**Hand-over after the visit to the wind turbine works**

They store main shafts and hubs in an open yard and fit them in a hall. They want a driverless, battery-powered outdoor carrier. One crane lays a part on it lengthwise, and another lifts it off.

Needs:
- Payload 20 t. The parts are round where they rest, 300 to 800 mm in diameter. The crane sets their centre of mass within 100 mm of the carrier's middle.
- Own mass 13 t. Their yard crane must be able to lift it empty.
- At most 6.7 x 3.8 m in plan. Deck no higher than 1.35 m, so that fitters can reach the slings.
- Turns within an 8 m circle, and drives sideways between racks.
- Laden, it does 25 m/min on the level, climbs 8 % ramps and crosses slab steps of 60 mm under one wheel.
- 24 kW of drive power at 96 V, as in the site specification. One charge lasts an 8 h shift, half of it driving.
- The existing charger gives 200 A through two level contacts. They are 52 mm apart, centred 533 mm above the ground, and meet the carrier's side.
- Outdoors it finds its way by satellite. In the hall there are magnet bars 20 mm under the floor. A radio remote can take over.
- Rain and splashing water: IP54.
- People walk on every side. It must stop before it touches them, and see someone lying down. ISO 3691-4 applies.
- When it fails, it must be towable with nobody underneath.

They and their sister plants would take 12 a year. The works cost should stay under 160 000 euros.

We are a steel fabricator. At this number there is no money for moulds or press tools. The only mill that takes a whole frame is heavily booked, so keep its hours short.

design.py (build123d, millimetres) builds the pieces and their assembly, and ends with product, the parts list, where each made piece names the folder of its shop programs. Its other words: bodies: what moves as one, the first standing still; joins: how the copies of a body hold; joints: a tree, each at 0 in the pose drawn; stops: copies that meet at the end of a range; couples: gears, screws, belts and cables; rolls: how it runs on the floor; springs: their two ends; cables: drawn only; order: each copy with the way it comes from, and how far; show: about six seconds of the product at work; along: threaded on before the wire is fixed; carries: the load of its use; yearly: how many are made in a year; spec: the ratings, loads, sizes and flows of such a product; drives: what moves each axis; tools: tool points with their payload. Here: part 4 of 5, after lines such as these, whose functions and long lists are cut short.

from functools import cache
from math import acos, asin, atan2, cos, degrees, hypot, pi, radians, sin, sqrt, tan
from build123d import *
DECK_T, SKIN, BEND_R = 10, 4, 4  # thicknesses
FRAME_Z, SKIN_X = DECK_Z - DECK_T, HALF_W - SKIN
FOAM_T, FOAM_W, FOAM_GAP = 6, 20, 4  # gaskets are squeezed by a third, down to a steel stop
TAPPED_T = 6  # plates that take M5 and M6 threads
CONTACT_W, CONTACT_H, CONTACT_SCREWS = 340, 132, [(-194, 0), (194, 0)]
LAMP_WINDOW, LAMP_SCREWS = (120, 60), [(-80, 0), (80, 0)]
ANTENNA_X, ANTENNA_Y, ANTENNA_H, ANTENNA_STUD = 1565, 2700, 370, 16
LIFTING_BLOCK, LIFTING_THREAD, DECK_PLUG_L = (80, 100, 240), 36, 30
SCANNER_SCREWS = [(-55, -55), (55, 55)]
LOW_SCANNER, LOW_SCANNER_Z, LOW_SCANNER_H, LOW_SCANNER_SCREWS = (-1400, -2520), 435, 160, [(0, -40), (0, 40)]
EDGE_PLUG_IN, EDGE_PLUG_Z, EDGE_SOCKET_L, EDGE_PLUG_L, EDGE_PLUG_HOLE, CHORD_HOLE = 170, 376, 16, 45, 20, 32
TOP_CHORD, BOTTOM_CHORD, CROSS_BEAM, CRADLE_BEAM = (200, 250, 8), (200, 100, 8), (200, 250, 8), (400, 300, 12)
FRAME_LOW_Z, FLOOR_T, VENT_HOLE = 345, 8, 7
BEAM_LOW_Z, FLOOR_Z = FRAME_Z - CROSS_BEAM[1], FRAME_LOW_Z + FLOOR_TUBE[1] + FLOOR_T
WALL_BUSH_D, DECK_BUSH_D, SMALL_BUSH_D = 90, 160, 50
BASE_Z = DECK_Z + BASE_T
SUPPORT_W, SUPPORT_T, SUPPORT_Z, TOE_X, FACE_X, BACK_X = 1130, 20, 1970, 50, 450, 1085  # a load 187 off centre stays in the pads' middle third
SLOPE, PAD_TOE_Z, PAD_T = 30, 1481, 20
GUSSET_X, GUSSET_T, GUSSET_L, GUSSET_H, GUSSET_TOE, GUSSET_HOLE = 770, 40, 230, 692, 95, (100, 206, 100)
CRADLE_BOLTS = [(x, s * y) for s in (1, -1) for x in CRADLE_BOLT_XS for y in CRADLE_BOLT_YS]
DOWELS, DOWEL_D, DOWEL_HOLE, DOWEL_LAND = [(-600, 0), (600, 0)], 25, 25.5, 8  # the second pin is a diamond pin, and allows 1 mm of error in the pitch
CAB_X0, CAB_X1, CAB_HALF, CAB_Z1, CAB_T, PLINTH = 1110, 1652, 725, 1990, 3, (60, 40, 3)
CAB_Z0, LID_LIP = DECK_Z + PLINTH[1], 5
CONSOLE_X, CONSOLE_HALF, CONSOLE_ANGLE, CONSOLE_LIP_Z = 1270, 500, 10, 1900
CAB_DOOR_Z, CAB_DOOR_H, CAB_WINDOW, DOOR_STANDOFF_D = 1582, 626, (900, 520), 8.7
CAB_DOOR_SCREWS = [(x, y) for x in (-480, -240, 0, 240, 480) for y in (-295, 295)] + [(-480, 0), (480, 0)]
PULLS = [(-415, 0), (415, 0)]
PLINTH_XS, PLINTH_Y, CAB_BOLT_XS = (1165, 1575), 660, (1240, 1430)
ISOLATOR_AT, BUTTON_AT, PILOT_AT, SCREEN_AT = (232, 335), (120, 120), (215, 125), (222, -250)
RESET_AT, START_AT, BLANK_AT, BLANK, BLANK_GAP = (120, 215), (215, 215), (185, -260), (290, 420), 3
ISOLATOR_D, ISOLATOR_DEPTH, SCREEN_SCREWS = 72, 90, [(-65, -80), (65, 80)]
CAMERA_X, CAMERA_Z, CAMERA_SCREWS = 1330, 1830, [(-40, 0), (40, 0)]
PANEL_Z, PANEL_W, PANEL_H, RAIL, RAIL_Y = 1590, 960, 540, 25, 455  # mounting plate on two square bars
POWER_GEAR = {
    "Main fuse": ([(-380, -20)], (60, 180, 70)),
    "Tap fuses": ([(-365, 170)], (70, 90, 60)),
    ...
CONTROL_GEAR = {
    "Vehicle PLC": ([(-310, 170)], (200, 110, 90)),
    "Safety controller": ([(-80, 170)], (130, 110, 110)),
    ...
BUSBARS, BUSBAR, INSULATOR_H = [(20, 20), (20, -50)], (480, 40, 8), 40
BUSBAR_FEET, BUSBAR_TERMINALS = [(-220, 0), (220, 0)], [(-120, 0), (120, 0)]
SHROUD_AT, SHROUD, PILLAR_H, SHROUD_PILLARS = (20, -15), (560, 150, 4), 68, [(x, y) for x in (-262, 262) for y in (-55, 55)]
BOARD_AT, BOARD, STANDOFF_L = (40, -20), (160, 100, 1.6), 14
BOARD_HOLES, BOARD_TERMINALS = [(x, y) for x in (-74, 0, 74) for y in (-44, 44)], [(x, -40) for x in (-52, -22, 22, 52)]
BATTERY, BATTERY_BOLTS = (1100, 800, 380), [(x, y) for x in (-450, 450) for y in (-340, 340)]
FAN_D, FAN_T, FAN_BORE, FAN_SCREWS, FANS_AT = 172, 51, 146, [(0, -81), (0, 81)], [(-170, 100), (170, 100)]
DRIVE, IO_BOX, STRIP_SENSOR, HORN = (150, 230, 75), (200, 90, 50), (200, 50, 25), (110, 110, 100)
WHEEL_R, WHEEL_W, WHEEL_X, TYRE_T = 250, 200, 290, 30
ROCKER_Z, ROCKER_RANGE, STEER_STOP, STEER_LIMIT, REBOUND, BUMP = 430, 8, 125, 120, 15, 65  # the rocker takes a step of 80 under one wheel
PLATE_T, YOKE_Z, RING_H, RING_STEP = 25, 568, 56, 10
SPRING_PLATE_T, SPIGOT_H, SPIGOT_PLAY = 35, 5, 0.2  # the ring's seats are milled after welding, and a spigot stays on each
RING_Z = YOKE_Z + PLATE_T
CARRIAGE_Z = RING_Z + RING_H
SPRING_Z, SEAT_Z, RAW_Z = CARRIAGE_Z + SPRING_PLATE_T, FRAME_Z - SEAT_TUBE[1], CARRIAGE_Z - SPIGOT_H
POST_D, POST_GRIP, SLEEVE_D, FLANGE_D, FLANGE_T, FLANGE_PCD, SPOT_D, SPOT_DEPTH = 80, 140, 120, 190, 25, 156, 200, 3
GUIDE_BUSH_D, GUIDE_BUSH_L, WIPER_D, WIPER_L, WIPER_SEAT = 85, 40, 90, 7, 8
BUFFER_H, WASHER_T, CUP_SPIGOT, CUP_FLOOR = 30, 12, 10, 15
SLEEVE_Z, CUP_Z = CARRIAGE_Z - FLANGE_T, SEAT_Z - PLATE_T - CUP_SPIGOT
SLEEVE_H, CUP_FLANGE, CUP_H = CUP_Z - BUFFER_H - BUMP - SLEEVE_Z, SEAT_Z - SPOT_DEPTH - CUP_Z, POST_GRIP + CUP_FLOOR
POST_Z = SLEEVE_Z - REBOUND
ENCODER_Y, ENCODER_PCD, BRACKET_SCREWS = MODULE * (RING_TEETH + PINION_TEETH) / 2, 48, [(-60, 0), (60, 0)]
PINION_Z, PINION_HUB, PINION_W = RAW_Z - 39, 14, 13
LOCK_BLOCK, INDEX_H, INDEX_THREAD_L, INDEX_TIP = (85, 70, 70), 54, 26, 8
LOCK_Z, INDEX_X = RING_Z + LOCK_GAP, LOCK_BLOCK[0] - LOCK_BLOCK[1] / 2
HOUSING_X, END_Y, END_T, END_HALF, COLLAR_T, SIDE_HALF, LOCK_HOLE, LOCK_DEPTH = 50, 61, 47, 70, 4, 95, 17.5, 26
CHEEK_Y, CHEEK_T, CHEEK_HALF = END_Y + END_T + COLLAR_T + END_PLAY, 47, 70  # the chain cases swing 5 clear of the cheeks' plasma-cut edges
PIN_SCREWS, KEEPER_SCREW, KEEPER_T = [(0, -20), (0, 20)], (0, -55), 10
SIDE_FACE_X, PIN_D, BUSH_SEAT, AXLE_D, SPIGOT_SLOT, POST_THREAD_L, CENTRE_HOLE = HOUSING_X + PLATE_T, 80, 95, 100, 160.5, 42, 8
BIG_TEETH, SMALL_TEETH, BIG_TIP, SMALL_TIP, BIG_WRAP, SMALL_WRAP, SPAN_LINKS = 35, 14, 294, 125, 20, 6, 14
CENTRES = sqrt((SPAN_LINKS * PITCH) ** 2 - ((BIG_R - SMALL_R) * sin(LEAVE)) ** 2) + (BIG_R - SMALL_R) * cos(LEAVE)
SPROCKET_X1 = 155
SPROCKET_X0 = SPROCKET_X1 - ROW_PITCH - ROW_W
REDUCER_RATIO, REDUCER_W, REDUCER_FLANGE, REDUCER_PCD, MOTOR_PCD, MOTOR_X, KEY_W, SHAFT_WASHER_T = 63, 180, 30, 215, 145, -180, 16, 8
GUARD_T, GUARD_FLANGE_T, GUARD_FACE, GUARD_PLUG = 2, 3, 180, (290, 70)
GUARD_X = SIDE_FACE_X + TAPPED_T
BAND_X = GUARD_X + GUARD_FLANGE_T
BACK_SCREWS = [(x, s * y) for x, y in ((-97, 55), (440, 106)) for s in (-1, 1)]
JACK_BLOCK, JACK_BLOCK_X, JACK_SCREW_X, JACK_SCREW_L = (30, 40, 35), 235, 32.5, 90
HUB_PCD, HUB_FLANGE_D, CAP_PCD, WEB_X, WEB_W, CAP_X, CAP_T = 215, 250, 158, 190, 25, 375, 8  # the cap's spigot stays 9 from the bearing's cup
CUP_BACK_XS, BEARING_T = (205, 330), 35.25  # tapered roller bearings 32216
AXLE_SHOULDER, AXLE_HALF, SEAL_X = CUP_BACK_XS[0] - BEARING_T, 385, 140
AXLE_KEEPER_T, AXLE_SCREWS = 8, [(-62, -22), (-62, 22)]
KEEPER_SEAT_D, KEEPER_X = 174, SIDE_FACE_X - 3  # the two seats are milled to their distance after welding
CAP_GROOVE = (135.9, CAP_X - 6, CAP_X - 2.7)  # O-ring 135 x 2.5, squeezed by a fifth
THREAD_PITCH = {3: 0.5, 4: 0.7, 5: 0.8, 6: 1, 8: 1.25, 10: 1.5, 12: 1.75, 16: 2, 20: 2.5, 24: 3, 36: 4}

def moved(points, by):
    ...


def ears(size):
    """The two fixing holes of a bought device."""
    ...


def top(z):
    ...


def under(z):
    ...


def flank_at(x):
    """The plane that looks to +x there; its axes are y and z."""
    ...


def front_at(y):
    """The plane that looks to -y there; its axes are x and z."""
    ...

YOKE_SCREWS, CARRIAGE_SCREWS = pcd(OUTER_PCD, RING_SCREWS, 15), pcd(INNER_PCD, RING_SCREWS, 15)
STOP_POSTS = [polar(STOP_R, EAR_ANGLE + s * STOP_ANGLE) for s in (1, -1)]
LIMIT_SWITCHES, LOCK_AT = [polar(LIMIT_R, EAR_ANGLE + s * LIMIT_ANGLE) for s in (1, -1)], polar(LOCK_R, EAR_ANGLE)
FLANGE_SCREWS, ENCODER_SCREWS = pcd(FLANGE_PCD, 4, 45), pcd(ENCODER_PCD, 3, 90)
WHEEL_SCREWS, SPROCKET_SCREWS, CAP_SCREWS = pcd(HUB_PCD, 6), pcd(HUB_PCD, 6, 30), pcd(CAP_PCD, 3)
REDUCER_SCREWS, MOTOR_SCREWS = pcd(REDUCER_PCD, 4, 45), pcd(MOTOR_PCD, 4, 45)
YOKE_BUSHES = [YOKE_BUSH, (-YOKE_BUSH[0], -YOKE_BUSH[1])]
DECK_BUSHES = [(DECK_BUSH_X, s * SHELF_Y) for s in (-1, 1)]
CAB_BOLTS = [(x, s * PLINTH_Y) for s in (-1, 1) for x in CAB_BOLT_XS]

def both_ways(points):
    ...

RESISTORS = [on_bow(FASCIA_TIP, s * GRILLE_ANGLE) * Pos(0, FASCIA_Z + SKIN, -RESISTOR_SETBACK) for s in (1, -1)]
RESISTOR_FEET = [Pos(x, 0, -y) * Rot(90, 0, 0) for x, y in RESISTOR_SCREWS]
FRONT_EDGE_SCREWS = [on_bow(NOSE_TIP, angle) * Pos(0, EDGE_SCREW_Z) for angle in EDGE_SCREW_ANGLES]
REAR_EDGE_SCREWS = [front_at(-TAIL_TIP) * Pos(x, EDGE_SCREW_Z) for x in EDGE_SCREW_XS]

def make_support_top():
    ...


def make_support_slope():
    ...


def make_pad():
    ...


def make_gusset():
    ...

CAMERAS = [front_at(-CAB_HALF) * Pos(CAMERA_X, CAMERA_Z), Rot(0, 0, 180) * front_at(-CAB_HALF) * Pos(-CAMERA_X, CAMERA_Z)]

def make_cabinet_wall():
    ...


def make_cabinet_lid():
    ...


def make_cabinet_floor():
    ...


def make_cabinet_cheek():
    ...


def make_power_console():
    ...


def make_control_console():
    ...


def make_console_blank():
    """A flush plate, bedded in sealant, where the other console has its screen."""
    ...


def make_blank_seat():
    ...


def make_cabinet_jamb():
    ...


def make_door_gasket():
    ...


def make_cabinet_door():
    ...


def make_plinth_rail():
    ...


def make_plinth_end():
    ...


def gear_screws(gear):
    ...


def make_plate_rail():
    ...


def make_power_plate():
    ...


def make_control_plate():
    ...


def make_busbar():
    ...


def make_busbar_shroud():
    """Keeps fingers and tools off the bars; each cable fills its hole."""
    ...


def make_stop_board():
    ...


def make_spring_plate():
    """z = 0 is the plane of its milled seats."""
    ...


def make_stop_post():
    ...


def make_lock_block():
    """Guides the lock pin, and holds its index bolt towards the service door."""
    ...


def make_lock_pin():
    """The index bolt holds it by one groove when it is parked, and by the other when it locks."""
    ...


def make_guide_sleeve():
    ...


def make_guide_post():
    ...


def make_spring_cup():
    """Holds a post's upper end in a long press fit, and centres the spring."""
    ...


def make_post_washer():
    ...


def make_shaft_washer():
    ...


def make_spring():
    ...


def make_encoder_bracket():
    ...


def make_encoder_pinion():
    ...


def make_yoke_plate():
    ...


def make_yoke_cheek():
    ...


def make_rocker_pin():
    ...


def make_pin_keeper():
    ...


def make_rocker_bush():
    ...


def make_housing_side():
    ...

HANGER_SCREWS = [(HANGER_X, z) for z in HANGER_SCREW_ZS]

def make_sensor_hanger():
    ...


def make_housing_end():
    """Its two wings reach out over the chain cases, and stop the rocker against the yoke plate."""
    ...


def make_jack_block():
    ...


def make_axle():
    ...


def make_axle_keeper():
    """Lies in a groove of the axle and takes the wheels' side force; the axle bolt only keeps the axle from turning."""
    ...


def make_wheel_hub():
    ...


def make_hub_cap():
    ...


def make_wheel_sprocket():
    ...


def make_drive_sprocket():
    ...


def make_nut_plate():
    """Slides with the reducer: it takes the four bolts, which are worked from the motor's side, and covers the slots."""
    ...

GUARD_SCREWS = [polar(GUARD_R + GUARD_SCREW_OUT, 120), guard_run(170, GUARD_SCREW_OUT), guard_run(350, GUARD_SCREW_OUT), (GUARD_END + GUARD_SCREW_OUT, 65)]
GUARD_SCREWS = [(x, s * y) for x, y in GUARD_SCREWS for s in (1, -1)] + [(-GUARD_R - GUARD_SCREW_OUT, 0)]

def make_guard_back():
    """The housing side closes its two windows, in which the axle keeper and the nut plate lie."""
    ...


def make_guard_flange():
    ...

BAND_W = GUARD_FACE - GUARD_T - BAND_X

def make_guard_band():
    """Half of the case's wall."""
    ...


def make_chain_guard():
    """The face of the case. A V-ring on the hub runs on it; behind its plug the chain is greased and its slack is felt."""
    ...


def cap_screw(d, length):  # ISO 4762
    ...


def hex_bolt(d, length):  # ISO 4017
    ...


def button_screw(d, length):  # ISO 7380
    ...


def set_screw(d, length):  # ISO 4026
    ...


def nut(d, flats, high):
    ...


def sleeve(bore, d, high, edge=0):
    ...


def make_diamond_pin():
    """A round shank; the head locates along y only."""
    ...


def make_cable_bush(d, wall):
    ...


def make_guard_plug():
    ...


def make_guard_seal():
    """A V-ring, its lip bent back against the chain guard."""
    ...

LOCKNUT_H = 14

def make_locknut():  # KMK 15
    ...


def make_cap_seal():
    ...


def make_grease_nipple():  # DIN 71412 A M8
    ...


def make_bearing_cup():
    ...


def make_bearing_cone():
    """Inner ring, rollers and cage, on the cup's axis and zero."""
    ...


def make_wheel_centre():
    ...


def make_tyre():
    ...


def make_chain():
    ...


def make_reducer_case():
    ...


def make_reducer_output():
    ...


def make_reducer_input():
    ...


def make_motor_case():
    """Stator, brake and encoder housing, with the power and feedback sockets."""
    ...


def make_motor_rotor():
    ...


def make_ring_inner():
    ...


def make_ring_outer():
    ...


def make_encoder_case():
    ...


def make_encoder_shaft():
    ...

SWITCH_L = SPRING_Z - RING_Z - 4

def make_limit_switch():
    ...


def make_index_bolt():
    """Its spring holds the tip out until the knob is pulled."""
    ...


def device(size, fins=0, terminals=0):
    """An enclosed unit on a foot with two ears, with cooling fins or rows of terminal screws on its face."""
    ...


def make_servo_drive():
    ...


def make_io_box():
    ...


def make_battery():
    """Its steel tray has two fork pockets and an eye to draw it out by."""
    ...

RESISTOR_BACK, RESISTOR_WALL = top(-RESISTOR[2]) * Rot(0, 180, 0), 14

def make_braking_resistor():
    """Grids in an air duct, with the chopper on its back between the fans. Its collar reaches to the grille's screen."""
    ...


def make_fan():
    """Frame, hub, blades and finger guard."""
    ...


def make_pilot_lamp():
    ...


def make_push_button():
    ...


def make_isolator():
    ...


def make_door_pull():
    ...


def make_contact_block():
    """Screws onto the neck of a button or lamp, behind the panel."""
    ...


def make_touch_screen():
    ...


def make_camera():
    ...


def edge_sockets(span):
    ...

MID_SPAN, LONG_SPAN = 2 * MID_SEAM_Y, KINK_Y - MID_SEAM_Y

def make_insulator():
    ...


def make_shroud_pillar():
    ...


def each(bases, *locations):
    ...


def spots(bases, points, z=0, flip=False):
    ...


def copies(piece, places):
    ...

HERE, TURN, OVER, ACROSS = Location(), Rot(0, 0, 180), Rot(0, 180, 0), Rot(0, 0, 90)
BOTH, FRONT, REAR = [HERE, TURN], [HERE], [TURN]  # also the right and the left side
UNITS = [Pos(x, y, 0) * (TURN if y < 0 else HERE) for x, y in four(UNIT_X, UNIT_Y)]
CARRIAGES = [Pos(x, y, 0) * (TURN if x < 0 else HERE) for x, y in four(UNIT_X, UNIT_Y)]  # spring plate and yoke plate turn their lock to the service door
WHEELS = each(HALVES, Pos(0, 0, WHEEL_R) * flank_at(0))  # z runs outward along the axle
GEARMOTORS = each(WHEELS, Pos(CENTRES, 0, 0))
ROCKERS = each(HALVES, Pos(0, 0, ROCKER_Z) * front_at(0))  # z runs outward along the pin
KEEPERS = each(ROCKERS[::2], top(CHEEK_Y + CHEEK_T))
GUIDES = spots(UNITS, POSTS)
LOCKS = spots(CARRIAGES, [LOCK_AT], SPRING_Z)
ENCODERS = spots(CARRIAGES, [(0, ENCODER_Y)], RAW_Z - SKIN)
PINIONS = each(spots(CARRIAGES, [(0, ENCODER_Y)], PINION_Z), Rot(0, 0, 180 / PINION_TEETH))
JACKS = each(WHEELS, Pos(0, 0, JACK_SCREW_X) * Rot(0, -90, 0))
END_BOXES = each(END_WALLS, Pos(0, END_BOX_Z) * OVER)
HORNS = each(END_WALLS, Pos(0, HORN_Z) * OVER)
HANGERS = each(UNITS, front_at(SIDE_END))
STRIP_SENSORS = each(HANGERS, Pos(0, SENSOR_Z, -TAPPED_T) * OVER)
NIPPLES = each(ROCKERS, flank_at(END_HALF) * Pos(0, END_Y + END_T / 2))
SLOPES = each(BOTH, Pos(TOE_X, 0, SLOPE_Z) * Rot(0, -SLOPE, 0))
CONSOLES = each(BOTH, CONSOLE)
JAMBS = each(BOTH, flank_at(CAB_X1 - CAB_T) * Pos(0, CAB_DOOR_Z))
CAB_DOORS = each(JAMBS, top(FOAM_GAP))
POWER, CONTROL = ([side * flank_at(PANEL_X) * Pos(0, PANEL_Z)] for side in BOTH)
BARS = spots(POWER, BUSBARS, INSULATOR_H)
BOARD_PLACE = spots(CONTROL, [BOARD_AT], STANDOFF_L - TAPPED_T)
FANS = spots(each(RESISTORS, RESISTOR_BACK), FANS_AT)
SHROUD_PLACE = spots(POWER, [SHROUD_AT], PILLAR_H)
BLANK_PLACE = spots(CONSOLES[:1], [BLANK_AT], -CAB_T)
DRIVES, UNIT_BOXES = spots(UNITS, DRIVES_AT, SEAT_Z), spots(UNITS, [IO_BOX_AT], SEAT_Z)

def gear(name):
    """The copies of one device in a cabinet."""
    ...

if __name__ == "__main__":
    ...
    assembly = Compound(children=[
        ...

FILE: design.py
        *copies(make_support_slope(), SLOPES),  # Support slope
        *copies(make_support_top(), each(BOTH, Pos(FACE_X, 0, SUPPORT_Z))),  # Support top
        *copies(make_pad(), each(SLOPES, Pos(PAD_T * tan(radians(SLOPE)), 0, 0))),  # Pad
        *copies(make_gusset(), each(each(BOTH, Pos(GUSSET_X, 0, BASE_Z)), *[turn * Pos(0, SUPPORT_W / 2, 0) * flank_at(0) for turn in (TURN, HERE)])),  # Gusset
        *copies(sleeve(0, DOWEL_D, 50, 2.5), spots(FRONT, DOWELS[:1], FRAME_Z - CRADLE_BEAM[2])),  # Dowel
        *copies(make_diamond_pin(), spots(FRONT, DOWELS[1:], FRAME_Z - CRADLE_BEAM[2])),  # Diamond pin
        *copies(sleeve(25, 44, 4), spots(FRONT, CRADLE_BOLTS, BASE_Z)),  # Cradle washer
        *copies(hex_bolt(24, 70), spots(FRONT, CRADLE_BOLTS, BASE_Z + 4)),  # Cradle bolt
        *copies(make_cabinet_wall(), BOTH),  # Cabinet wall
        *copies(make_cabinet_floor(), each(BOTH, top(CAB_Z0))),  # Cabinet floor
        *copies(make_cable_bush(DECK_BUSH_D, SKIN), spots(BOTH, DECK_BUSHES, CAB_Z0 + SKIN)),  # Floor bush
        *copies(make_cabinet_lid(), each(BOTH, top(CAB_Z1))),  # Cabinet lid
        *copies(make_cabinet_cheek(), each(BOTH, *[front_at(s * (CONSOLE_HALF + CAB_T / 2)) * Pos(CONSOLE_X, CONSOLE_LIP_Z) for s in (-1, 1)])),  # Cabinet cheek
        HERE * make_power_console(),  # Power console-1
        TURN * make_control_console(),  # Control console-1
        *copies(make_blank_seat(), BLANK_PLACE),  # Blank seat
        *copies(make_console_blank(), BLANK_PLACE),  # Console blank
        *copies(make_cabinet_jamb(), JAMBS),  # Cabinet jamb
        *copies(sleeve(6, DOOR_STANDOFF_D, SKIN + FOAM_GAP), spots(JAMBS, CAB_DOOR_SCREWS, -SKIN)),  # Door standoff
        *copies(make_door_gasket(), JAMBS),  # Door gasket

        *copies(make_cabinet_door(), CAB_DOORS),  # Cabinet door
        *copies(button_screw(6, 10), spots(CAB_DOORS, CAB_DOOR_SCREWS, CAB_T)),  # Cabinet screw
        *copies(make_door_pull(), spots(CAB_DOORS, PULLS, CAB_T)),  # Door pull
        *copies(nut(22, 27, 6), spots(CAB_DOORS, PULLS, flip=True)),  # Pull nut
        *copies(make_plinth_rail(), spots(BOTH, [(x, 0) for x in PLINTH_XS], CAB_Z0)),  # Plinth rail
        *copies(make_plinth_end(), each(BOTH, *[Pos(sum(PLINTH_XS) / 2, s * PLINTH_Y, CAB_Z0) * Rot(0, 0, -90) for s in (-1, 1)])),  # Plinth end
        *copies(hex_bolt(10, 55), spots(BOTH, CAB_BOLTS, CAB_Z0 + SKIN)),  # Cabinet bolt
        *copies(make_camera(), each(BOTH, *CAMERAS)),  # Camera
        *copies(button_screw(6, 12), spots(each(BOTH, *CAMERAS), CAMERA_SCREWS, -CAB_T, flip=True)),  # Camera screw
        *copies(make_isolator(), spots(CONSOLES, [ISOLATOR_AT])),  # Isolator
        *copies(nut(ISOLATOR_D, 85, 8), spots(CONSOLES, [ISOLATOR_AT], -CAB_T, flip=True)),  # Isolator nut
        *copies(make_pilot_lamp(), spots(CONSOLES, [PILOT_AT])),  # Pilot lamp
        *copies(make_contact_block(), spots(CONSOLES, [PILOT_AT], -CAB_T)),  # Pilot holder
        *copies(make_push_button(), spots(CONSOLES, [RESET_AT, START_AT])),  # Push button
        *copies(make_contact_block(), spots(CONSOLES, [RESET_AT, START_AT], -CAB_T)),  # Button contacts
        *copies(make_touch_screen(), spots(CONSOLES[1:], [SCREEN_AT])),  # Touch screen
        *copies(cap_screw(5, 10), spots(CONSOLES[1:], moved(SCREEN_SCREWS, SCREEN_AT), -CAB_T, flip=True)),  # Screen screw
        *copies(make_plate_rail(), spots(POWER + CONTROL, both_ways([(RAIL_Y, 0)]), -TAPPED_T)),  # Plate rail
        *copies(make_power_plate(), POWER),  # Power plate
        *copies(make_control_plate(), CONTROL),  # Control plate
        *gear("Main fuse"),  # Main fuse
        *gear("Tap fuses"),  # Tap fuses
        *gear("Contactor"),  # Contactor
        *gear("Precharge unit"),  # Precharge unit
        *gear("Converter"),  # Converter
        *gear("Fuse block"),  # Fuse block
        *gear("Vehicle PLC"),  # Vehicle PLC
        *gear("Safety controller"),  # Safety controller
        *gear("Ethernet switch"),  # Ethernet switch
        *gear("Radio receiver"),  # Radio receiver
        *gear("Inertial unit"),  # Inertial unit
        *gear("Navigation computer"),  # Navigation computer
        *gear("Satellite receiver"),  # Satellite receiver
        *gear("Terminal strip"),  # Terminal strip
        *copies(cap_screw(5, 10), spots(POWER, gear_screws(POWER_GEAR), 4) + spots(CONTROL, gear_screws(CONTROL_GEAR), 4)),  # Gear screw
        *copies(make_insulator(), spots(BARS, BUSBAR_FEET, -INSULATOR_H)),  # Insulator
        *copies(make_busbar(), BARS),  # Busbar
        *copies(cap_screw(6, 20), spots(BARS, BUSBAR_FEET, BUSBAR[2])),  # Busbar screw
        *copies(hex_bolt(8, 20), spots(BARS, BUSBAR_TERMINALS, BUSBAR[2])),  # Busbar bolt
        *copies(nut(8, 13, 6.8), spots(BARS, BUSBAR_TERMINALS, flip=True)),  # Busbar nut
        *copies(make_shroud_pillar(), spots(SHROUD_PLACE, SHROUD_PILLARS, -PILLAR_H)),  # Shroud pillar
        *copies(make_busbar_shroud(), SHROUD_PLACE),  # Busbar shroud
        *copies(button_screw(6, 12), spots(SHROUD_PLACE, SHROUD_PILLARS, SHROUD[2])),  # Shroud screw
        *copies(make_stop_board(), BOARD_PLACE),  # Stop board
        *copies(sleeve(3, 4.2, STANDOFF_L), spots(BOARD_PLACE, BOARD_HOLES, -STANDOFF_L)),  # Standoff
        *copies(cap_screw(3, 8), spots(BOARD_PLACE, BOARD_HOLES, BOARD[2])),  # Board screw
        Pos(0, 0, FLOOR_Z) * make_battery(),  # Battery-1
        *copies(sleeve(13, 24, 2.5), spots(FRONT, BATTERY_BOLTS, FLOOR_Z - FLOOR_T, flip=True)),  # Battery washer
        *copies(hex_bolt(12, 30), spots(FRONT, BATTERY_BOLTS, FLOOR_Z - FLOOR_T - 2.5, flip=True)),  # Battery bolt
        *copies(make_braking_resistor(), RESISTORS),  # Braking resistor
        *copies(hex_bolt(8, 16), each(each(RESISTORS, *RESISTOR_FEET), top(SKIN))),  # Resistor screw
        *copies(make_fan(), FANS),  # Fan
        *copies(cap_screw(4, 60), spots(FANS, FAN_SCREWS, FAN_T)),  # Fan screw
        *copies(make_servo_drive(), DRIVES),  # Servo drive
        *copies(make_io_box(), UNIT_BOXES + END_BOXES),  # IO box
        *copies(cap_screw(5, 12), spots(DRIVES, ears(DRIVE), 4) + spots(UNIT_BOXES + END_BOXES, ears(IO_BOX), 4) + spots(HORNS, ears(HORN), 4)),  # Device screw
        *copies(make_guide_post(), each(GUIDES, top(POST_Z))),  # Guide post
        *copies(make_spring_cup(), each(GUIDES, top(CUP_Z))),  # Spring cup
        *copies(cap_screw(16, 45), spots(GUIDES, FLANGE_SCREWS, CUP_Z + CUP_FLANGE + FLANGE_T)),  # Cup screw
        *copies(sleeve(POST_D - 1, SLEEVE_D - 2, BUFFER_H, 3), each(GUIDES, top(CUP_Z - BUFFER_H))),  # Buffer
        *copies(make_spring(), each(GUIDES, top(SPRING_Z))),  # Spring
        *copies(make_post_washer(), each(GUIDES, under(POST_Z))),  # Post washer
        *copies(hex_bolt(24, 50), each(GUIDES, under(POST_Z - WASHER_T), top(CUP_Z + CUP_H))),  # Post bolt
        *copies(make_spring_plate(), each(CARRIAGES, top(CARRIAGE_Z))),  # Spring plate
        *copies(make_stop_post(), spots(CARRIAGES, STOP_POSTS, YOKE_Z)),  # Stop post
        *copies(make_lock_block(), LOCKS),  # Lock block
        *copies(make_lock_pin(), each(LOCKS, top(LOCK_Z - SPRING_Z))),  # Lock pin
        *copies(make_index_bolt(), each(LOCKS, flank_at(INDEX_X) * Pos(0, INDEX_H))),  # Index bolt
        *copies(make_guide_sleeve(), each(GUIDES, top(SLEEVE_Z))),  # Guide sleeve
        *copies(sleeve(POST_D, GUIDE_BUSH_D + 0.08, GUIDE_BUSH_L, 0.5), each(GUIDES, top(SLEEVE_Z + WIPER_SEAT), under(SLEEVE_Z + SLEEVE_H - WIPER_SEAT))),  # Guide bush
        *copies(sleeve(POST_D - 0.1, WIPER_D + 0.08, WIPER_L, 0.5), each(GUIDES, under(SLEEVE_Z + WIPER_SEAT), top(SLEEVE_Z + SLEEVE_H - WIPER_SEAT))),  # Wiper
        *copies(cap_screw(16, 50), spots(GUIDES, FLANGE_SCREWS, SLEEVE_Z, flip=True)),  # Sleeve screw
        *copies(make_limit_switch(), spots(CARRIAGES, LIMIT_SWITCHES, SPRING_Z)),  # Limit switch
        *copies(make_encoder_bracket(), each(ENCODERS, top(SKIN))),  # Encoder bracket
        *copies(button_screw(8, 16), spots(ENCODERS, BRACKET_SCREWS, flip=True)),  # Bracket screw
        *copies(make_encoder_case(), each(ENCODERS, top(SKIN))),  # Encoder case
        *copies(cap_screw(4, 10), spots(ENCODERS, ENCODER_SCREWS, flip=True)),  # Encoder screw
        *copies(make_encoder_shaft(), each(PINIONS, top(RAW_Z - PINION_Z))),  # Encoder shaft
        *copies(make_encoder_pinion(), PINIONS),  # Encoder pinion
        *copies(set_screw(5, 10), each(PINIONS, flank_at(14.5) * Pos(0, PINION_HUB / 2), ACROSS * flank_at(15) * Pos(0, PINION_HUB / 2))),  # Set screw
        *copies(make_ring_inner(), each(UNITS, top(RING_Z))),  # Ring inner
        *copies(cap_screw(16, 60), spots(UNITS, CARRIAGE_SCREWS, SPRING_Z)),  # Inner ring screw
        *copies(make_ring_outer(), each(UNITS, top(RING_Z))),  # Ring outer
        *copies(cap_screw(16, 50), spots(UNITS, YOKE_SCREWS, YOKE_Z, flip=True)),  # Outer ring screw
        *copies(make_yoke_plate(), each(CARRIAGES, top(YOKE_Z))),  # Yoke plate
        *copies(make_cable_bush(SMALL_BUSH_D, PLATE_T + SPIGOT_H), spots(UNITS, YOKE_BUSHES, RING_Z + SPIGOT_H)),  # Yoke bush
        *copies(make_yoke_cheek(), each(ROCKERS, top(CHEEK_Y))),  # Yoke cheek
        *copies(make_rocker_pin(), ROCKERS[::2]),  # Rocker pin
        *copies(make_pin_keeper(), KEEPERS),  # Pin keeper
        *copies(hex_bolt(10, 25), spots(KEEPERS, PIN_SCREWS + [KEEPER_SCREW], KEEPER_T)),  # Keeper bolt
        *copies(make_housing_end(), each(ROCKERS, top(END_Y))),  # Housing end
        *copies(make_rocker_bush(), each(ROCKERS, top(END_Y + END_T))),  # Rocker bush
        *copies(make_grease_nipple(), NIPPLES),  # Grease nipple
        *copies(make_housing_side(), each(WHEELS, top(HOUSING_X))),  # Housing side
        *copies(make_jack_block(), spots(WHEELS, [(JACK_BLOCK_X, 0)], JACK_SCREW_X)),  # Jack block
        *copies(hex_bolt(12, JACK_SCREW_L), each(JACKS, top(JACK_SCREW_L + REDUCER_W / 2 - CENTRES))),  # Jack screw
        *copies(nut(12, 18, 6), each(JACKS, top(JACK_BLOCK[0] / 2 - JACK_BLOCK_X))),  # Jack nut
        *copies(make_axle(), WHEELS[::2]),  # Axle
        *copies(hex_bolt(16, 80), spots(ROCKERS[1::2], [(0, WHEEL_R - ROCKER_Z)], END_Y + END_T)),  # Axle bolt
        *copies(make_axle_keeper(), each(WHEELS, top(KEEPER_X))),  # Axle keeper
        *copies(button_screw(6, 16), spots(WHEELS, AXLE_SCREWS, KEEPER_X + AXLE_KEEPER_T)),  # Axle screw
        *copies(make_bearing_cone(), each(WHEELS, under(CUP_BACK_XS[0]), top(CUP_BACK_XS[1]))),  # Bearing cone
        *copies(make_bearing_cup(), each(WHEELS, under(CUP_BACK_XS[0]), top(CUP_BACK_XS[1]))),  # Bearing cup
        *copies(make_locknut(), each(WHEELS, top(CUP_BACK_XS[1] + BEARING_T))),  # Locknut
        *copies(sleeve(100, 140, 12, 1), each(WHEELS, top(SEAL_X))),  # Hub seal
        *copies(make_wheel_hub(), WHEELS),  # Wheel hub
        *copies(make_hub_cap(), WHEELS),  # Hub cap
        *copies(make_cap_seal(), each(WHEELS, top(sum(CAP_GROOVE[1:]) / 2))),  # Cap seal
        *copies(cap_screw(6, 16), spots(WHEELS, CAP_SCREWS, CAP_X + CAP_T)),  # Cap screw
        *copies(make_wheel_centre(), WHEELS),  # Wheel centre
        *copies(make_tyre(), WHEELS),  # Tyre
        *copies(hex_bolt(16, 45), spots(WHEELS, WHEEL_SCREWS, WEB_X + WEB_W)),  # Wheel bolt
        *copies(make_wheel_sprocket(), WHEELS),  # Wheel sprocket
        *copies(cap_screw(12, 70), spots(WHEELS, SPROCKET_SCREWS, SPROCKET_X0, flip=True)),  # Sprocket screw
        *copies(make_chain(), WHEELS),  # Chain
        *copies(make_guard_back(), each(WHEELS, top(SIDE_FACE_X))),  # Guard back
        *copies(button_screw(6, 16), spots(WHEELS, BACK_SCREWS, GUARD_X)),  # Back screw
        *copies(make_guard_flange(), each(WHEELS, top(GUARD_X))),  # Guard flange
        *copies(make_guard_band(), each(WHEELS, top(BAND_X + BAND_W / 2), under(BAND_X + BAND_W / 2))),  # Guard band
        *copies(make_chain_guard(), each(WHEELS, top(GUARD_FACE))),  # Chain guard
        *copies(make_guard_plug(), spots(WHEELS, [GUARD_PLUG], GUARD_FACE)),  # Guard plug
        *copies(make_guard_seal(), each(WHEELS, top(GUARD_FACE))),  # Guard seal
        *copies(button_screw(6, 8), spots(WHEELS, GUARD_SCREWS, BAND_X)),  # Guard screw
        *copies(make_drive_sprocket(), GEARMOTORS),  # Drive sprocket
        *copies(make_shaft_washer(), each(GEARMOTORS, top(SPROCKET_X1))),  # Shaft washer
        *copies(hex_bolt(20, 40), each(GEARMOTORS, top(SPROCKET_X1 + SHAFT_WASHER_T))),  # Shaft bolt
        *copies(make_reducer_case(), GEARMOTORS),  # Reducer case
        *copies(make_reducer_output(), GEARMOTORS),  # Reducer output
        *copies(make_reducer_input(), GEARMOTORS),  # Reducer input
        *copies(make_nut_plate(), each(GEARMOTORS, top(SIDE_FACE_X))),  # Nut plate
        *copies(sleeve(13, 24, 2.5), spots(GEARMOTORS, REDUCER_SCREWS, HOUSING_X - REDUCER_FLANGE, flip=True)),  # Reducer washer
        *copies(cap_screw(12, 70), spots(GEARMOTORS, REDUCER_SCREWS, HOUSING_X - REDUCER_FLANGE - 2.5, flip=True)),  # Reducer bolt
        *copies(make_motor_case(), GEARMOTORS),  # Motor case
        *copies(make_motor_rotor(), GEARMOTORS),  # Motor rotor
        *copies(cap_screw(8, 25), spots(GEARMOTORS, MOTOR_SCREWS, MOTOR_X - 12, flip=True)),  # Motor screw
        *copies(make_sensor_hanger(), HANGERS),  # Sensor hanger
        *copies(button_screw(8, 16), spots(HANGERS, HANGER_SCREWS, -TAPPED_T, flip=True)),  # Hanger screw
        *copies(device(STRIP_SENSOR), STRIP_SENSORS),  # Strip sensor
        *copies(cap_screw(5, 10), spots(STRIP_SENSORS, ears(STRIP_SENSOR), 4)),  # Sensor screw
    ])


# ---------------------------------------------------------------- product

S355, S235, ALLOY = "structural steel S355", "mild steel S235", "alloy steel 42CrMo4"  # the alloy bar is bought quenched and tempered
BODY, DARK, BLACK, ZINC = "#b4b6c4 paint", "#3c3e44 paint", "#18191c paint", "zinc steel"
GREY, PALE = "#9c9eaa plastic", "#b4b6c4 plastic"
MADE = [
    (S355, DARK, "Girder plate, Top chord, Bottom chord, Cross beam, Rear beam, Cradle beam, Floor tube, Battery floor, Mid bulkhead, End bulkhead, Spine, Seat tube, Seat plate, Cradle bar, Deck rib, Jack pad, Lifting block"),
    (S235, DARK, "Cross shelf, Long shelf, Door frame, Port strip, Lens seat, Plinth rail, Plinth end, Cabinet jamb, Tie bar, Sensor hanger, Battery guide, Scanner plate, Scanner bracket"),
    (S235, DARK, "Guard back, Guard flange, Guard band, Chain guard"),
    (S235, BLACK, "Hand cup, Cup end, Grille screen, Vent screen, Stop well"),
    (S355, BODY, "Deck, Cradle base, Support side, Support web, Support toe, Support slope, Support top, Support rib, Gusset"),
    (S235, BODY, "Hatch, Hatch rib, Hatch bearer, Middle panel, Front right panel, Rear right panel, Rear left panel, Front left panel, Service door, Port plate"),
    (S235, BODY, "Fascia, Fascia rim, Fascia soffit, Right grille, Left grille, Nose skin, Nose top, Nose floor, Nose cheek, Nose shelf, Recess wall, Vent plate, Nose post"),
    (S235, BODY, "Tail cap, Cap rim, Cap soffit, Tail skin, Tail top, Tail floor, Tail shelf, Nut bar"),
    (S235, BODY, "Cabinet wall, Cabinet floor, Cabinet lid, Cabinet cheek, Power console, Control console, Console blank, Blank seat, Cabinet door, Plate rail, Power plate, Control plate"),
    (S355, "#e0a818 paint", "Spring plate, Stop post, Yoke plate, Yoke cheek, Housing end, Housing side, Jack block, Lock block"),
    (S355, ZINC, "Guide sleeve, Spring cup, Post washer, Pin keeper, Axle keeper, Shaft washer, Nut plate, Wheel hub, Hub cap"),
    (S235, ZINC, "Encoder bracket"),
    (ALLOY, "steel", "Rocker pin, Axle"),
    (ALLOY, "chrome", "Guide post"),
    (ALLOY, ZINC, "Lock pin"),
    ("steel C45", "blackened steel", "Wheel sprocket, Drive sprocket"),
    ("phosphor bronze", "bronze", "Rocker bush"),
    ("spring steel", "#b02820 paint", "Spring"),
    ("brass C360", "brass", "Encoder pinion"),
    ("copper", "copper", "Busbar"),
    ("FR4", "green plastic", "Stop board"),
    ("acrylic", PALE, "Corner lens, Warning lens"),
    ("acrylic", "clear", "Busbar shroud"),
    ("foam", "black rubber", "Hatch gasket, Door gasket"),
    ("rubber NR", "#9a9490 rubber", "Pad"),
]
# Screws are of class 8.8. Those of the drive units, the battery and the cradle are set with threadlocker; the shaft bolts get 100 N m only.
STANDARD = {
    "ISO7380 M8x16": "Beam screw, Scanner screw, Low scanner screw, Bracket screw, Hanger screw", "ISO7380 M8x20": "Panel screw, End screw",
    "ISO7380 M6x8": "Guard screw", "ISO7380 M6x10": "Door screw, Port screw, Cabinet screw, Shelf screw", "ISO7380 M6x12": "Camera screw, Shroud screw",
    "ISO7380 M6x16": "Edge screw, Axle screw, Back screw", "ISO7380 M6x25": "Lamp screw", "ISO10642 M8x20": "Hatch screw", "ISO4026 M5x10": "Set screw",
    "ISO4762 M3x8": "Board screw", "ISO4762 M4x10": "Encoder screw", "ISO4762 M4x60": "Fan screw", "ISO4762 M5x10": "Sensor screw, Screen screw, Gear screw", "ISO4762 M5x12": "Device screw",
    "ISO4762 M6x16": "Cap screw, Bracket bolt", "ISO4762 M6x20": "Busbar screw", "ISO4762 M8x25": "Motor screw", "ISO4762 M12x70": "Sprocket screw, Reducer bolt",
    "ISO4762 M16x45": "Cup screw", "ISO4762 M16x50": "Sleeve screw, Outer ring screw", "ISO4762 M16x60": "Inner ring screw",
    "ISO4017 M8x16": "Resistor screw", "ISO4017 M8x20": "Busbar bolt", "ISO4017 M10x25": "Keeper bolt, Wall bolt", "ISO4017 M12x30": "Battery bolt",
    "ISO4017 M10x55": "Cabinet bolt", "ISO4017 M12x90": "Jack screw", "ISO4017 M16x45": "Wheel bolt", "ISO4017 M16x80": "Axle bolt", "ISO4017 M20x40": "Shaft bolt",
    "ISO4017 M24x50": "Post bolt", "ISO4017 M24x70": "Cradle bolt", "ISO4035 M12": "Jack nut", "ISO7089 M24": "Cradle washer", "ISO2338 25x50": "Dowel",
    "ISO4032 M8": "Busbar nut", "ISO7089 M12": "Reducer washer, Battery washer", "STANDOFF M3x14": "Standoff", "STANDOFF M6x8": "Door standoff",
}


def xyz(vector):
    return [round(v, 3) for v in vector]


def point(place, x=0, y=0, z=0):
    return xyz((place * Pos(x, y, z)).position)


def way(place, x=0, y=0, z=1):
    return xyz((place * Pos(x, y, z)).position - place.position)


def threads(plane, points, d, depth, pitch=None, male=False):
    return [{"male": male, "d": d, "pitch": pitch or THREAD_PITCH[d], "from": point(plane, x, y), "to": point(plane, x, y, -depth)} for x, y in points]


def tapped_below(z, points, d, depth):
    return threads(under(z), [(x, -y) for x, y in points], d, depth)


def socket_threads(span):
    return [t for plane in edge_sockets(span) for t in threads(plane * top(EDGE_SOCKET_L), MIDDLE, 12, EDGE_SOCKET_L, 1, male=True)]


def bought(name, finish, grams, material="steel", screws=None):
    return {"bought": name, "finish": finish, "material": material, "grams": grams} | ({"threads": screws} if screws else {})


MIDDLE = [(0, 0)]
NECK_THREAD, NECK_NUT = threads(HERE, MIDDLE, 22, 20, 1.5, male=True), threads(HERE, MIDDLE, 22, 22, 1.5)
MOTOR = "servo motor 96 V 3 kW 3000 rpm, 130 flange, IP65, with encoder and 24 V spring brake of 16 N m with a switch that reports its release"
REDUCER = "planetary reducer 63:1, 180 flange, 1000 N m"
RING = "four-point slewing ring bearing 650 x 430 x 56, outer teeth module 5, centring bores H8, sealed"
BEARING, WHEEL = "tapered roller bearing 32216", "heavy-duty wheel 500 x 200, polyurethane on cast iron, 6 t"
ENCODER = "absolute multi-turn encoder 58 mm, 24 V, CANopen, IP67"
BOUGHT = {
    "Motor case": bought(MOTOR, BLACK, 12500), "Motor rotor": bought(MOTOR, "steel", 4000),
    "Reducer case": bought(REDUCER, "aluminium", 22000, screws=tapped_below(MOTOR_X, MOTOR_SCREWS, 8, 22)),
    "Reducer output": bought(REDUCER, "steel", 10000, screws=threads(top(SPROCKET_X1 - 2), MIDDLE, 20, 42)), "Reducer input": bought(REDUCER, "steel", 1800),
    "Ring inner": bought(RING, "steel", 27000, screws=threads(top(RING_H), CARRIAGE_SCREWS, 16, 34)),
    "Ring outer": bought(RING, "steel", 34000, screws=tapped_below(0, YOKE_SCREWS, 16, 34)),
    "Bearing cone": bought(BEARING, "steel", 1500), "Bearing cup": bought(BEARING, "steel", 600),
    "Locknut": bought("locknut KMK 15, M75 x 2", "steel", 330, screws=threads(top(LOCKNUT_H), MIDDLE, 75, LOCKNUT_H, 2)),
    "Cap seal": {"bought": "ORING 135x2.5", "finish": "black rubber"},
    "Grease nipple": bought("grease nipple DIN 71412 A M8", ZINC, 6, screws=threads(HERE, MIDDLE, 8, 8, male=True)),
    "Guide bush": bought("wrapped steel-backed bush 80 x 85 x 40, PTFE-lined", "bronze", 200),
    "Wiper": bought("rod wiper 80 x 90 x 7 NBR in a steel case", "black rubber", 35, "rubber NBR"),
    "Guard seal": bought("V-ring VL-250 NBR", "black rubber", 35, "rubber NBR"),
    "Guard plug": bought("NBR blanking plug for a 50 mm hole", "black rubber", 12, "rubber NBR"),
    "Shim": bought("self-adhesive shim washer 9 x 30 x 4", ZINC, 20), "Diamond pin": bought("hardened diamond locating pin 25 x 50", "steel", 150),
    "Hub seal": bought("rotary shaft seal 100 x 140 x 12 NBR", "black rubber", 130, "rubber NBR"),
    "Wheel centre": bought(WHEEL, DARK, 60000, "cast iron"), "Tyre": bought(WHEEL, "#8a5a34 rubber", 10500, "polyurethane"),
    "Chain": bought("roller chain 16B-2, 54 links", "steel", 7400),
    "Buffer": bought("polyurethane hollow buffer 118 x 79 x 30", "#d08a20 rubber", 220, "rubber NR"),
    "Encoder case": bought(ENCODER, "aluminium", 320, "aluminium", tapped_below(0, ENCODER_SCREWS, 4, 10)), "Encoder shaft": bought(ENCODER, "steel", 70),
    "Limit switch": bought("inductive proximity sensor M18, 8 mm range, 24 V, normally closed, IP67", "chrome", 110, "brass", threads(HERE, MIDDLE, 18, SWITCH_L, 1, male=True)),
    "Servo drive": bought("servo drive 96 V, 45 A rated, 100 A peak, safe torque off, brake output, IP65", BLACK, 2600, "aluminium"),
    "IO box": bought("field I/O box 24 V, CANopen Safety and Ethernet, IP67", "#d8b020 plastic", 700, "PA6-GF30"),
    "Battery": bought("LiFePO4 battery pack 96 V 500 Ah, IP65, with fuse, BMS protection, thermistors, insulation monitor and charge contactor", "#2c5a8c paint", 500000, screws=tapped_below(0, BATTERY_BOLTS, 12, 22)),
    "Braking resistor": bought("ducted stainless grid braking resistor 96 V 1.9 ohm, 6 kW continuous in 500 m3/h of air, with sealed chopper, thermal cut-out and silicone outlet collar", ZINC, 16000,
                               screws=[t for foot in RESISTOR_FEET for t in threads(foot, MIDDLE, 8, RESISTOR_WALL)] + threads(RESISTOR_BACK, [p for at in FANS_AT for p in moved(FAN_SCREWS, at)], 4, RESISTOR_WALL)),
    "Fan": bought("axial fan 172 x 51, 24 V 24 W, 450 m3/h free, with tacho and finger guard, IP68", BLACK, 900, "aluminium"),
    "Deck plug": bought("hexagon socket screw plug M36 x 30", ZINC, 200, screws=threads(HERE, MIDDLE, LIFTING_THREAD, DECK_PLUG_L, male=True)),
    "Index bolt": bought("stainless spring-loaded index bolt M16, 8 mm tip, with knob", "steel", 90, screws=threads(HERE, MIDDLE, 16, INDEX_THREAD_L, male=True)),
    "Recovery socket": bought("keyed 12-pole panel socket 24 V 10 A with screw cap, 22 mm hole, IP67", "black plastic", 60, "PA6", NECK_THREAD),
    "Socket nut": bought("panel nut M22 x 1.5", ZINC, 12, screws=threads(top(6), MIDDLE, 22, 6, 1.5)),
    "Main fuse": bought("fuse 400 A 150 V DC in a covered holder", "white plastic", 900, "PBT-GF30"),
    "Tap fuses": bought("finger-safe fuse holder 150 V DC, 16 A and 10 A", "white plastic", 200, "PBT-GF30"),
    "Contactor": bought("DC contactor 96 V 400 A, coil 24 V 12 W, with NC mirror contact and terminal covers", "black plastic", 1500, "PBT-GF30"),
    "Precharge unit": bought("precharge relay with resistor, 96 V", "aluminium", 500, "aluminium"),
    "Converter": bought("isolated DC/DC converter 96 V to 24 V 30 A, fused", "aluminium", 1900, "aluminium"),
    "Fuse block": bought("two-pole fuse block, 10 x 63 A, 150 V DC, finger-safe", "grey plastic", 2800, "PBT-GF30"),
    "Vehicle PLC": bought("PLC 24 V with CAN and Ethernet", "grey plastic", 900, "PC-ABS"),
    "Safety controller": bought("safety controller 24 V", "#d8b020 plastic", 600, "PC-ABS"),
    "Ethernet switch": bought("industrial Ethernet switch 24 V", "#2c5a8c paint", 600, "aluminium"),
    "Radio receiver": bought("radio remote receiver with stop channel and WLAN client, 24 V", "#d06a20 plastic", 700, "PC-ABS"),
    "Inertial unit": bought("inertial sensor unit 24 V", "#d06a20 paint", 200, "aluminium"),
    "Navigation computer": bought("fanless navigation computer 24 V 60 W", BLACK, 2800, "aluminium"),
    "Satellite receiver": bought("two-antenna RTK satellite receiver 24 V", "aluminium", 600, "aluminium"),
    "Terminal strip": bought("terminal strip with fused 24 V ways and plug sockets", "grey plastic", 1800, "PA6"),
    "Insulator": bought("busbar insulator 40 mm, M6", "#b02820 plastic", 110, "bakelite", threads(HERE, MIDDLE, 6, 8, male=True) + threads(top(INSULATOR_H), MIDDLE, 6, 15)),
    "Shroud pillar": bought("insulating pillar 16 x 68, M6", "white plastic", 20, "PA6", threads(HERE, MIDDLE, 6, 8, male=True) + threads(top(PILLAR_H), MIDDLE, 6, 15)),
    "Stop button": bought("emergency stop mushroom head, 22 mm, IP65", GREY, 80, "PA6", NECK_THREAD),
    "Stop contacts": bought("emergency stop switch in a sealed IP67 housing with M12 plug, two NC contacts, 24 V", "black plastic", 90, "PA6", NECK_NUT),
    "Push button": bought("flush push button head, 22 mm, IP65", PALE, 20, "PA6", NECK_THREAD), "Button contacts": bought("switch block, one NO contact, 24 V", "black plastic", 40, "PA6", NECK_NUT),
    "Pilot lamp": bought("pilot light lens, 22 mm, IP65", PALE, 20, "PC", NECK_THREAD), "Pilot holder": bought("LED lamp block 24 V", "black plastic", 40, "PA6", NECK_NUT),
    "Isolator": bought("two-pole rotary battery isolator switch 400 A, 150 V DC, lockable, with shrouded terminals, panel mount, IP65", GREY, 900, "PBT-GF30", threads(HERE, MIDDLE, ISOLATOR_D, 20, 2, male=True)),
    "Isolator nut": bought("panel nut M72 x 2", ZINC, 130, screws=threads(top(8), MIDDLE, ISOLATOR_D, 8, 2)),
    "Touch screen": bought("touch screen 7 inch, 24 V, IP65", GREY, 900, "PC-ABS", tapped_below(0, SCREEN_SCREWS, 5, 12)),
    "Camera": bought("3D time-of-flight camera 24 V, IP67", "#8c8e9a paint", 1100, "aluminium", tapped_below(0, CAMERA_SCREWS, 6, 14)),
    "Scanner": bought("outdoor safety laser scanner 24 V, 275 degrees, IP67", "#8c8e9a paint", 3500, "aluminium", tapped_below(0, SCANNER_SCREWS, 8, 18)),
    "Low scanner": bought("compact outdoor multi-layer safety laser scanner 24 V, 275 degrees, layers from level to 10 degrees down, IP67", "#3c3e44 paint", 1200, "aluminium", tapped_below(0, LOW_SCANNER_SCREWS, 8, 18)),
    "Lamp": bought("three-colour LED lamp 24 V 6 W, IP67", PALE, 350, "PC", threads(HERE, LAMP_SCREWS, 6, 30)),
    "Horn": bought("warning horn 24 V, IP65", "black plastic", 600, "ABS"),
    "Strip sensor": bought("long-range magnetic guide sensor 24 V, IP67, reads a buried magnet bar at 50 to 150 mm", "black plastic", 400, "aluminium"),
    "Antenna": bought("combination antenna, multi-band RTK satellite helix and radio whip, sealed foot with M10 stud", GREY, 220, "brass", threads(HERE, MIDDLE, 10, ANTENNA_STUD, male=True)),
    "Front safety edge": bought("safety contact edge on aluminium rail, 3.1 m, bowed, IP67", "#b0b2c0 rubber", 9000, "rubber EPDM", [t for plane in FRONT_EDGE_SCREWS for t in threads(plane * under(0), MIDDLE, 6, 16)]),
    "Rear safety edge": bought("safety contact edge on aluminium rail, 3.1 m, IP67", "#b0b2c0 rubber", 9000, "rubber EPDM", [t for plane in REAR_EDGE_SCREWS for t in threads(plane * under(0), MIDDLE, 6, 16)]),
    "Middle strip": bought("self-adhesive safety contact edge 22 x 68, 1.61 m, two M12 sockets on its back, IP67", "#a6a8b4 rubber", 1200, "rubber EPDM", socket_threads(MID_SPAN)),
    "Long strip": bought("self-adhesive safety contact edge 22 x 68, 1.58 m, two M12 sockets on its back, IP67", "#a6a8b4 rubber", 1170, "rubber EPDM", socket_threads(LONG_SPAN)),
    "Edge plug": bought("M12 cable plug, four poles, A-coded, 24 V, IP67", "black plastic", 20, "PA6", threads(top(EDGE_SOCKET_L - SKIN), MIDDLE, 12, EDGE_SOCKET_L - SKIN, 1)),
    **{f"{corner} corner": bought(f"self-adhesive foam safety bumper with contact switch, cut to the {corner.lower()} corner, IP65", "#b0b2c0 rubber", 450, "foam") for corner in ("Front right", "Front left", "Rear left", "Rear right")},
    "Charge block": bought("charging contact block, two poles, 96 V 200 A, IP65", "#a0a2ae plastic", 4500, "PA6", threads(HERE, CONTACT_SCREWS, 6, 20)),
    "Door pull": bought("flat door pull with sealing washer, 22 mm hole", PALE, 90, "PA6", NECK_THREAD), "Pull nut": bought("panel nut M22 x 1.5", ZINC, 12, screws=threads(top(6), MIDDLE, 22, 6, 1.5)),
    "Wall bush": bought("rubber grommet for a 90 mm hole", "black rubber", 20, "rubber EPDM"),
    "Deck bush": bought("rubber grommet for a 160 mm hole", "black rubber", 35, "rubber EPDM"),
    "Floor bush": bought("rubber grommet for a 160 mm hole in sheet", "black rubber", 25, "rubber EPDM"),  # packed with sealing compound after wiring
    "Yoke bush": bought("long rubber grommet for a 50 mm hole", "black rubber", 20, "rubber EPDM"),

    "Sheet bush": bought("rubber grommet for a 50 mm hole", "black rubber", 8, "rubber EPDM"),
}
PIECES = {name: {"folder": name.lower().replace(" ", "_"), "material": material, "finish": finish} for material, finish, names in MADE for name in names.split(", ")}
PIECES |= {name: {"bought": size, "finish": ZINC} for size, names in STANDARD.items() for name in names.split(", ")} | BOUGHT


def of(names, k=0, count=1):
    """The k-th set of count copies, for each of these pieces."""
    return [f"{name}-{k * count + i + 1}" for name in names.split(", ") for i in range(count)]


def pairs(how, some, others):
    return [[a, b, how] for a in some for b in others]


def put(names, source=None, travel=100):
    return {"put": names} | ({"from": list(source), "travel": travel} if source else {})


def reach_in(names, *moves):
    return {"put": names, "path": [list(move) for move in moves]}


def group(name, *steps):
    return {"group": name, "steps": list(steps)}


X, Y, Z, BACK_X_WAY, FORWARD, BELOW = (1, 0, 0), (0, 1, 0), (0, 0, 1), (-1, 0, 0), (0, -1, 0), (0, 0, -1)
bodies, joints, stops, couples, drives, springs, joins, order = {"frame": []}, [], [], [], [], [], [], []

CROSS_MEMBERS = of("Cross beam, Floor tube", 0, 3) + of("Rear beam, Cradle beam, Battery floor") + of("Mid bulkhead, End bulkhead, Cross shelf", 0, 2)
END_BEAMS = ["Cross beam-3", "Rear beam-1"]
joins += pairs("weld", of("Girder plate", 0, 2), CROSS_MEMBERS) + pairs("weld", ["Battery floor-1"], of("Floor tube", 0, 3) + of("Battery guide", 0, 2))
joins += pairs("weld", ["Deck-1"], of("Top chord, Spine", 0, 2) + of("Cross beam", 0, 3) + of("Deck rib", 0, 6) + of("Lifting block", 0, 4) + ["Rear beam-1"])
for e in (0, 1):
    beams = of("Cross beam", e) + [END_BEAMS[e]]
    joins += pairs("weld", of("Girder plate", e), of("Top chord, Bottom chord", e)) + pairs("weld", beams, of("Spine", e) + of("Seat tube", e, 4))
    joins += pairs("weld", of("Mid bulkhead", e), of("Cross beam, Floor tube, Long shelf", e)) + pairs("weld", of("End bulkhead", e), [END_BEAMS[e]] + of("Long shelf", e))
    joins += pairs("weld", [END_BEAMS[e]], of("Deck rib", e, 3) + of("Lifting block", e, 2)) + pairs("weld", of("Floor tube", e), of("Jack pad", e, 2))
    joins += [of("Sheet bush, Long shelf", e) + ["press"], of("Sheet bush", 2 + e) + of("Nose cheek", e) + ["press"]]
    joins += pairs("weld", of("Cradle bar", e, 4), ["Cradle beam-1"] + of("Cross beam", 1 - e))
    joins += pairs("press", of("Mid bulkhead", e), of("Wall bush", e, 3)) + pairs("press", of("End bulkhead", e), of("Wall bush", 0, 14)[6 + 4 * e:10 + 4 * e])
joins += [join for k in range(4) for join in pairs("weld", of("Seat plate", k), of("Seat tube", k, 2) + of("Tie bar", k))]
joins += pairs("press", ["Deck-1"], of("Deck bush", 0, 4) + of("Dowel, Diamond pin"))
order += [
    put(["Girder plate-1"]), put(of("Top chord, Bottom chord"), X, 250), put(of("Floor tube", 0, 3), Z, 900), put(["Battery floor-1"], Z, 900), put(of("Battery guide", 0, 2), Z, 900),
    put(["Mid bulkhead-1"], FORWARD, 1800), put(["Mid bulkhead-2"], Y, 1800), put(of("Cross shelf", 0, 2), Z, 400), put(of("End bulkhead", 0, 2), Z, 900),
    put(of("Long shelf", 0, 2), Z, 400), put(of("Cross beam", 0, 3) + of("Rear beam, Cradle beam"), Z, 350),
    put(["Girder plate-2"], BACK_X_WAY), put(of("Top chord, Bottom chord", 1), BACK_X_WAY, 250),
    put(of("Spine", 0, 2) + of("Seat tube, Cradle bar", 0, 8) + of("Deck rib", 0, 6) + of("Lifting block", 0, 4), Z, 250), put(of("Seat plate, Jack pad", 0, 4), BELOW, 700), put(of("Tie bar", 0, 4), Z, 250),
    put(["Deck-1"], Z), put(of("Dowel, Diamond pin") + of("Deck bush, Deck plug", 0, 4), Z),
    reach_in(of("Sheet bush", 0, 2), (0, 0, 30), (170, 0, 0), (0, 0, -900)),
    put(of("Wall bush", 0, 3) + of("Wall bush", 0, 14)[10:], Y, 40), put(of("Wall bush", 0, 10)[3:], FORWARD, 40),
]

# Drive units: a unit has no steering motor. Its two wheels turn it by running at different speeds, and their brakes hold the angle.
CORNER_NAMES = ["front right", "front left", "rear left", "rear right"]
CHAIN_RATIO = BIG_TEETH / SMALL_TEETH
WHEEL_RATED = round(3000 / (3000 * pi / 30) * REDUCER_RATIO * CHAIN_RATIO * 0.85)  # 3 kW at 3000 rpm, 85 % through the gearing
WHEEL_SPEED = round(3000 * 6 / REDUCER_RATIO / CHAIN_RATIO)
WHEEL_NAMES = [f"{corner} wheel {letter}" for corner in CORNER_NAMES for letter in "AB"]


def hinge(name, on, moves, place, axis, **more):
    return {"name": name, "type": "hinge", "on": on, "moves": moves, "at": point(place), "axis": list(axis)} | more
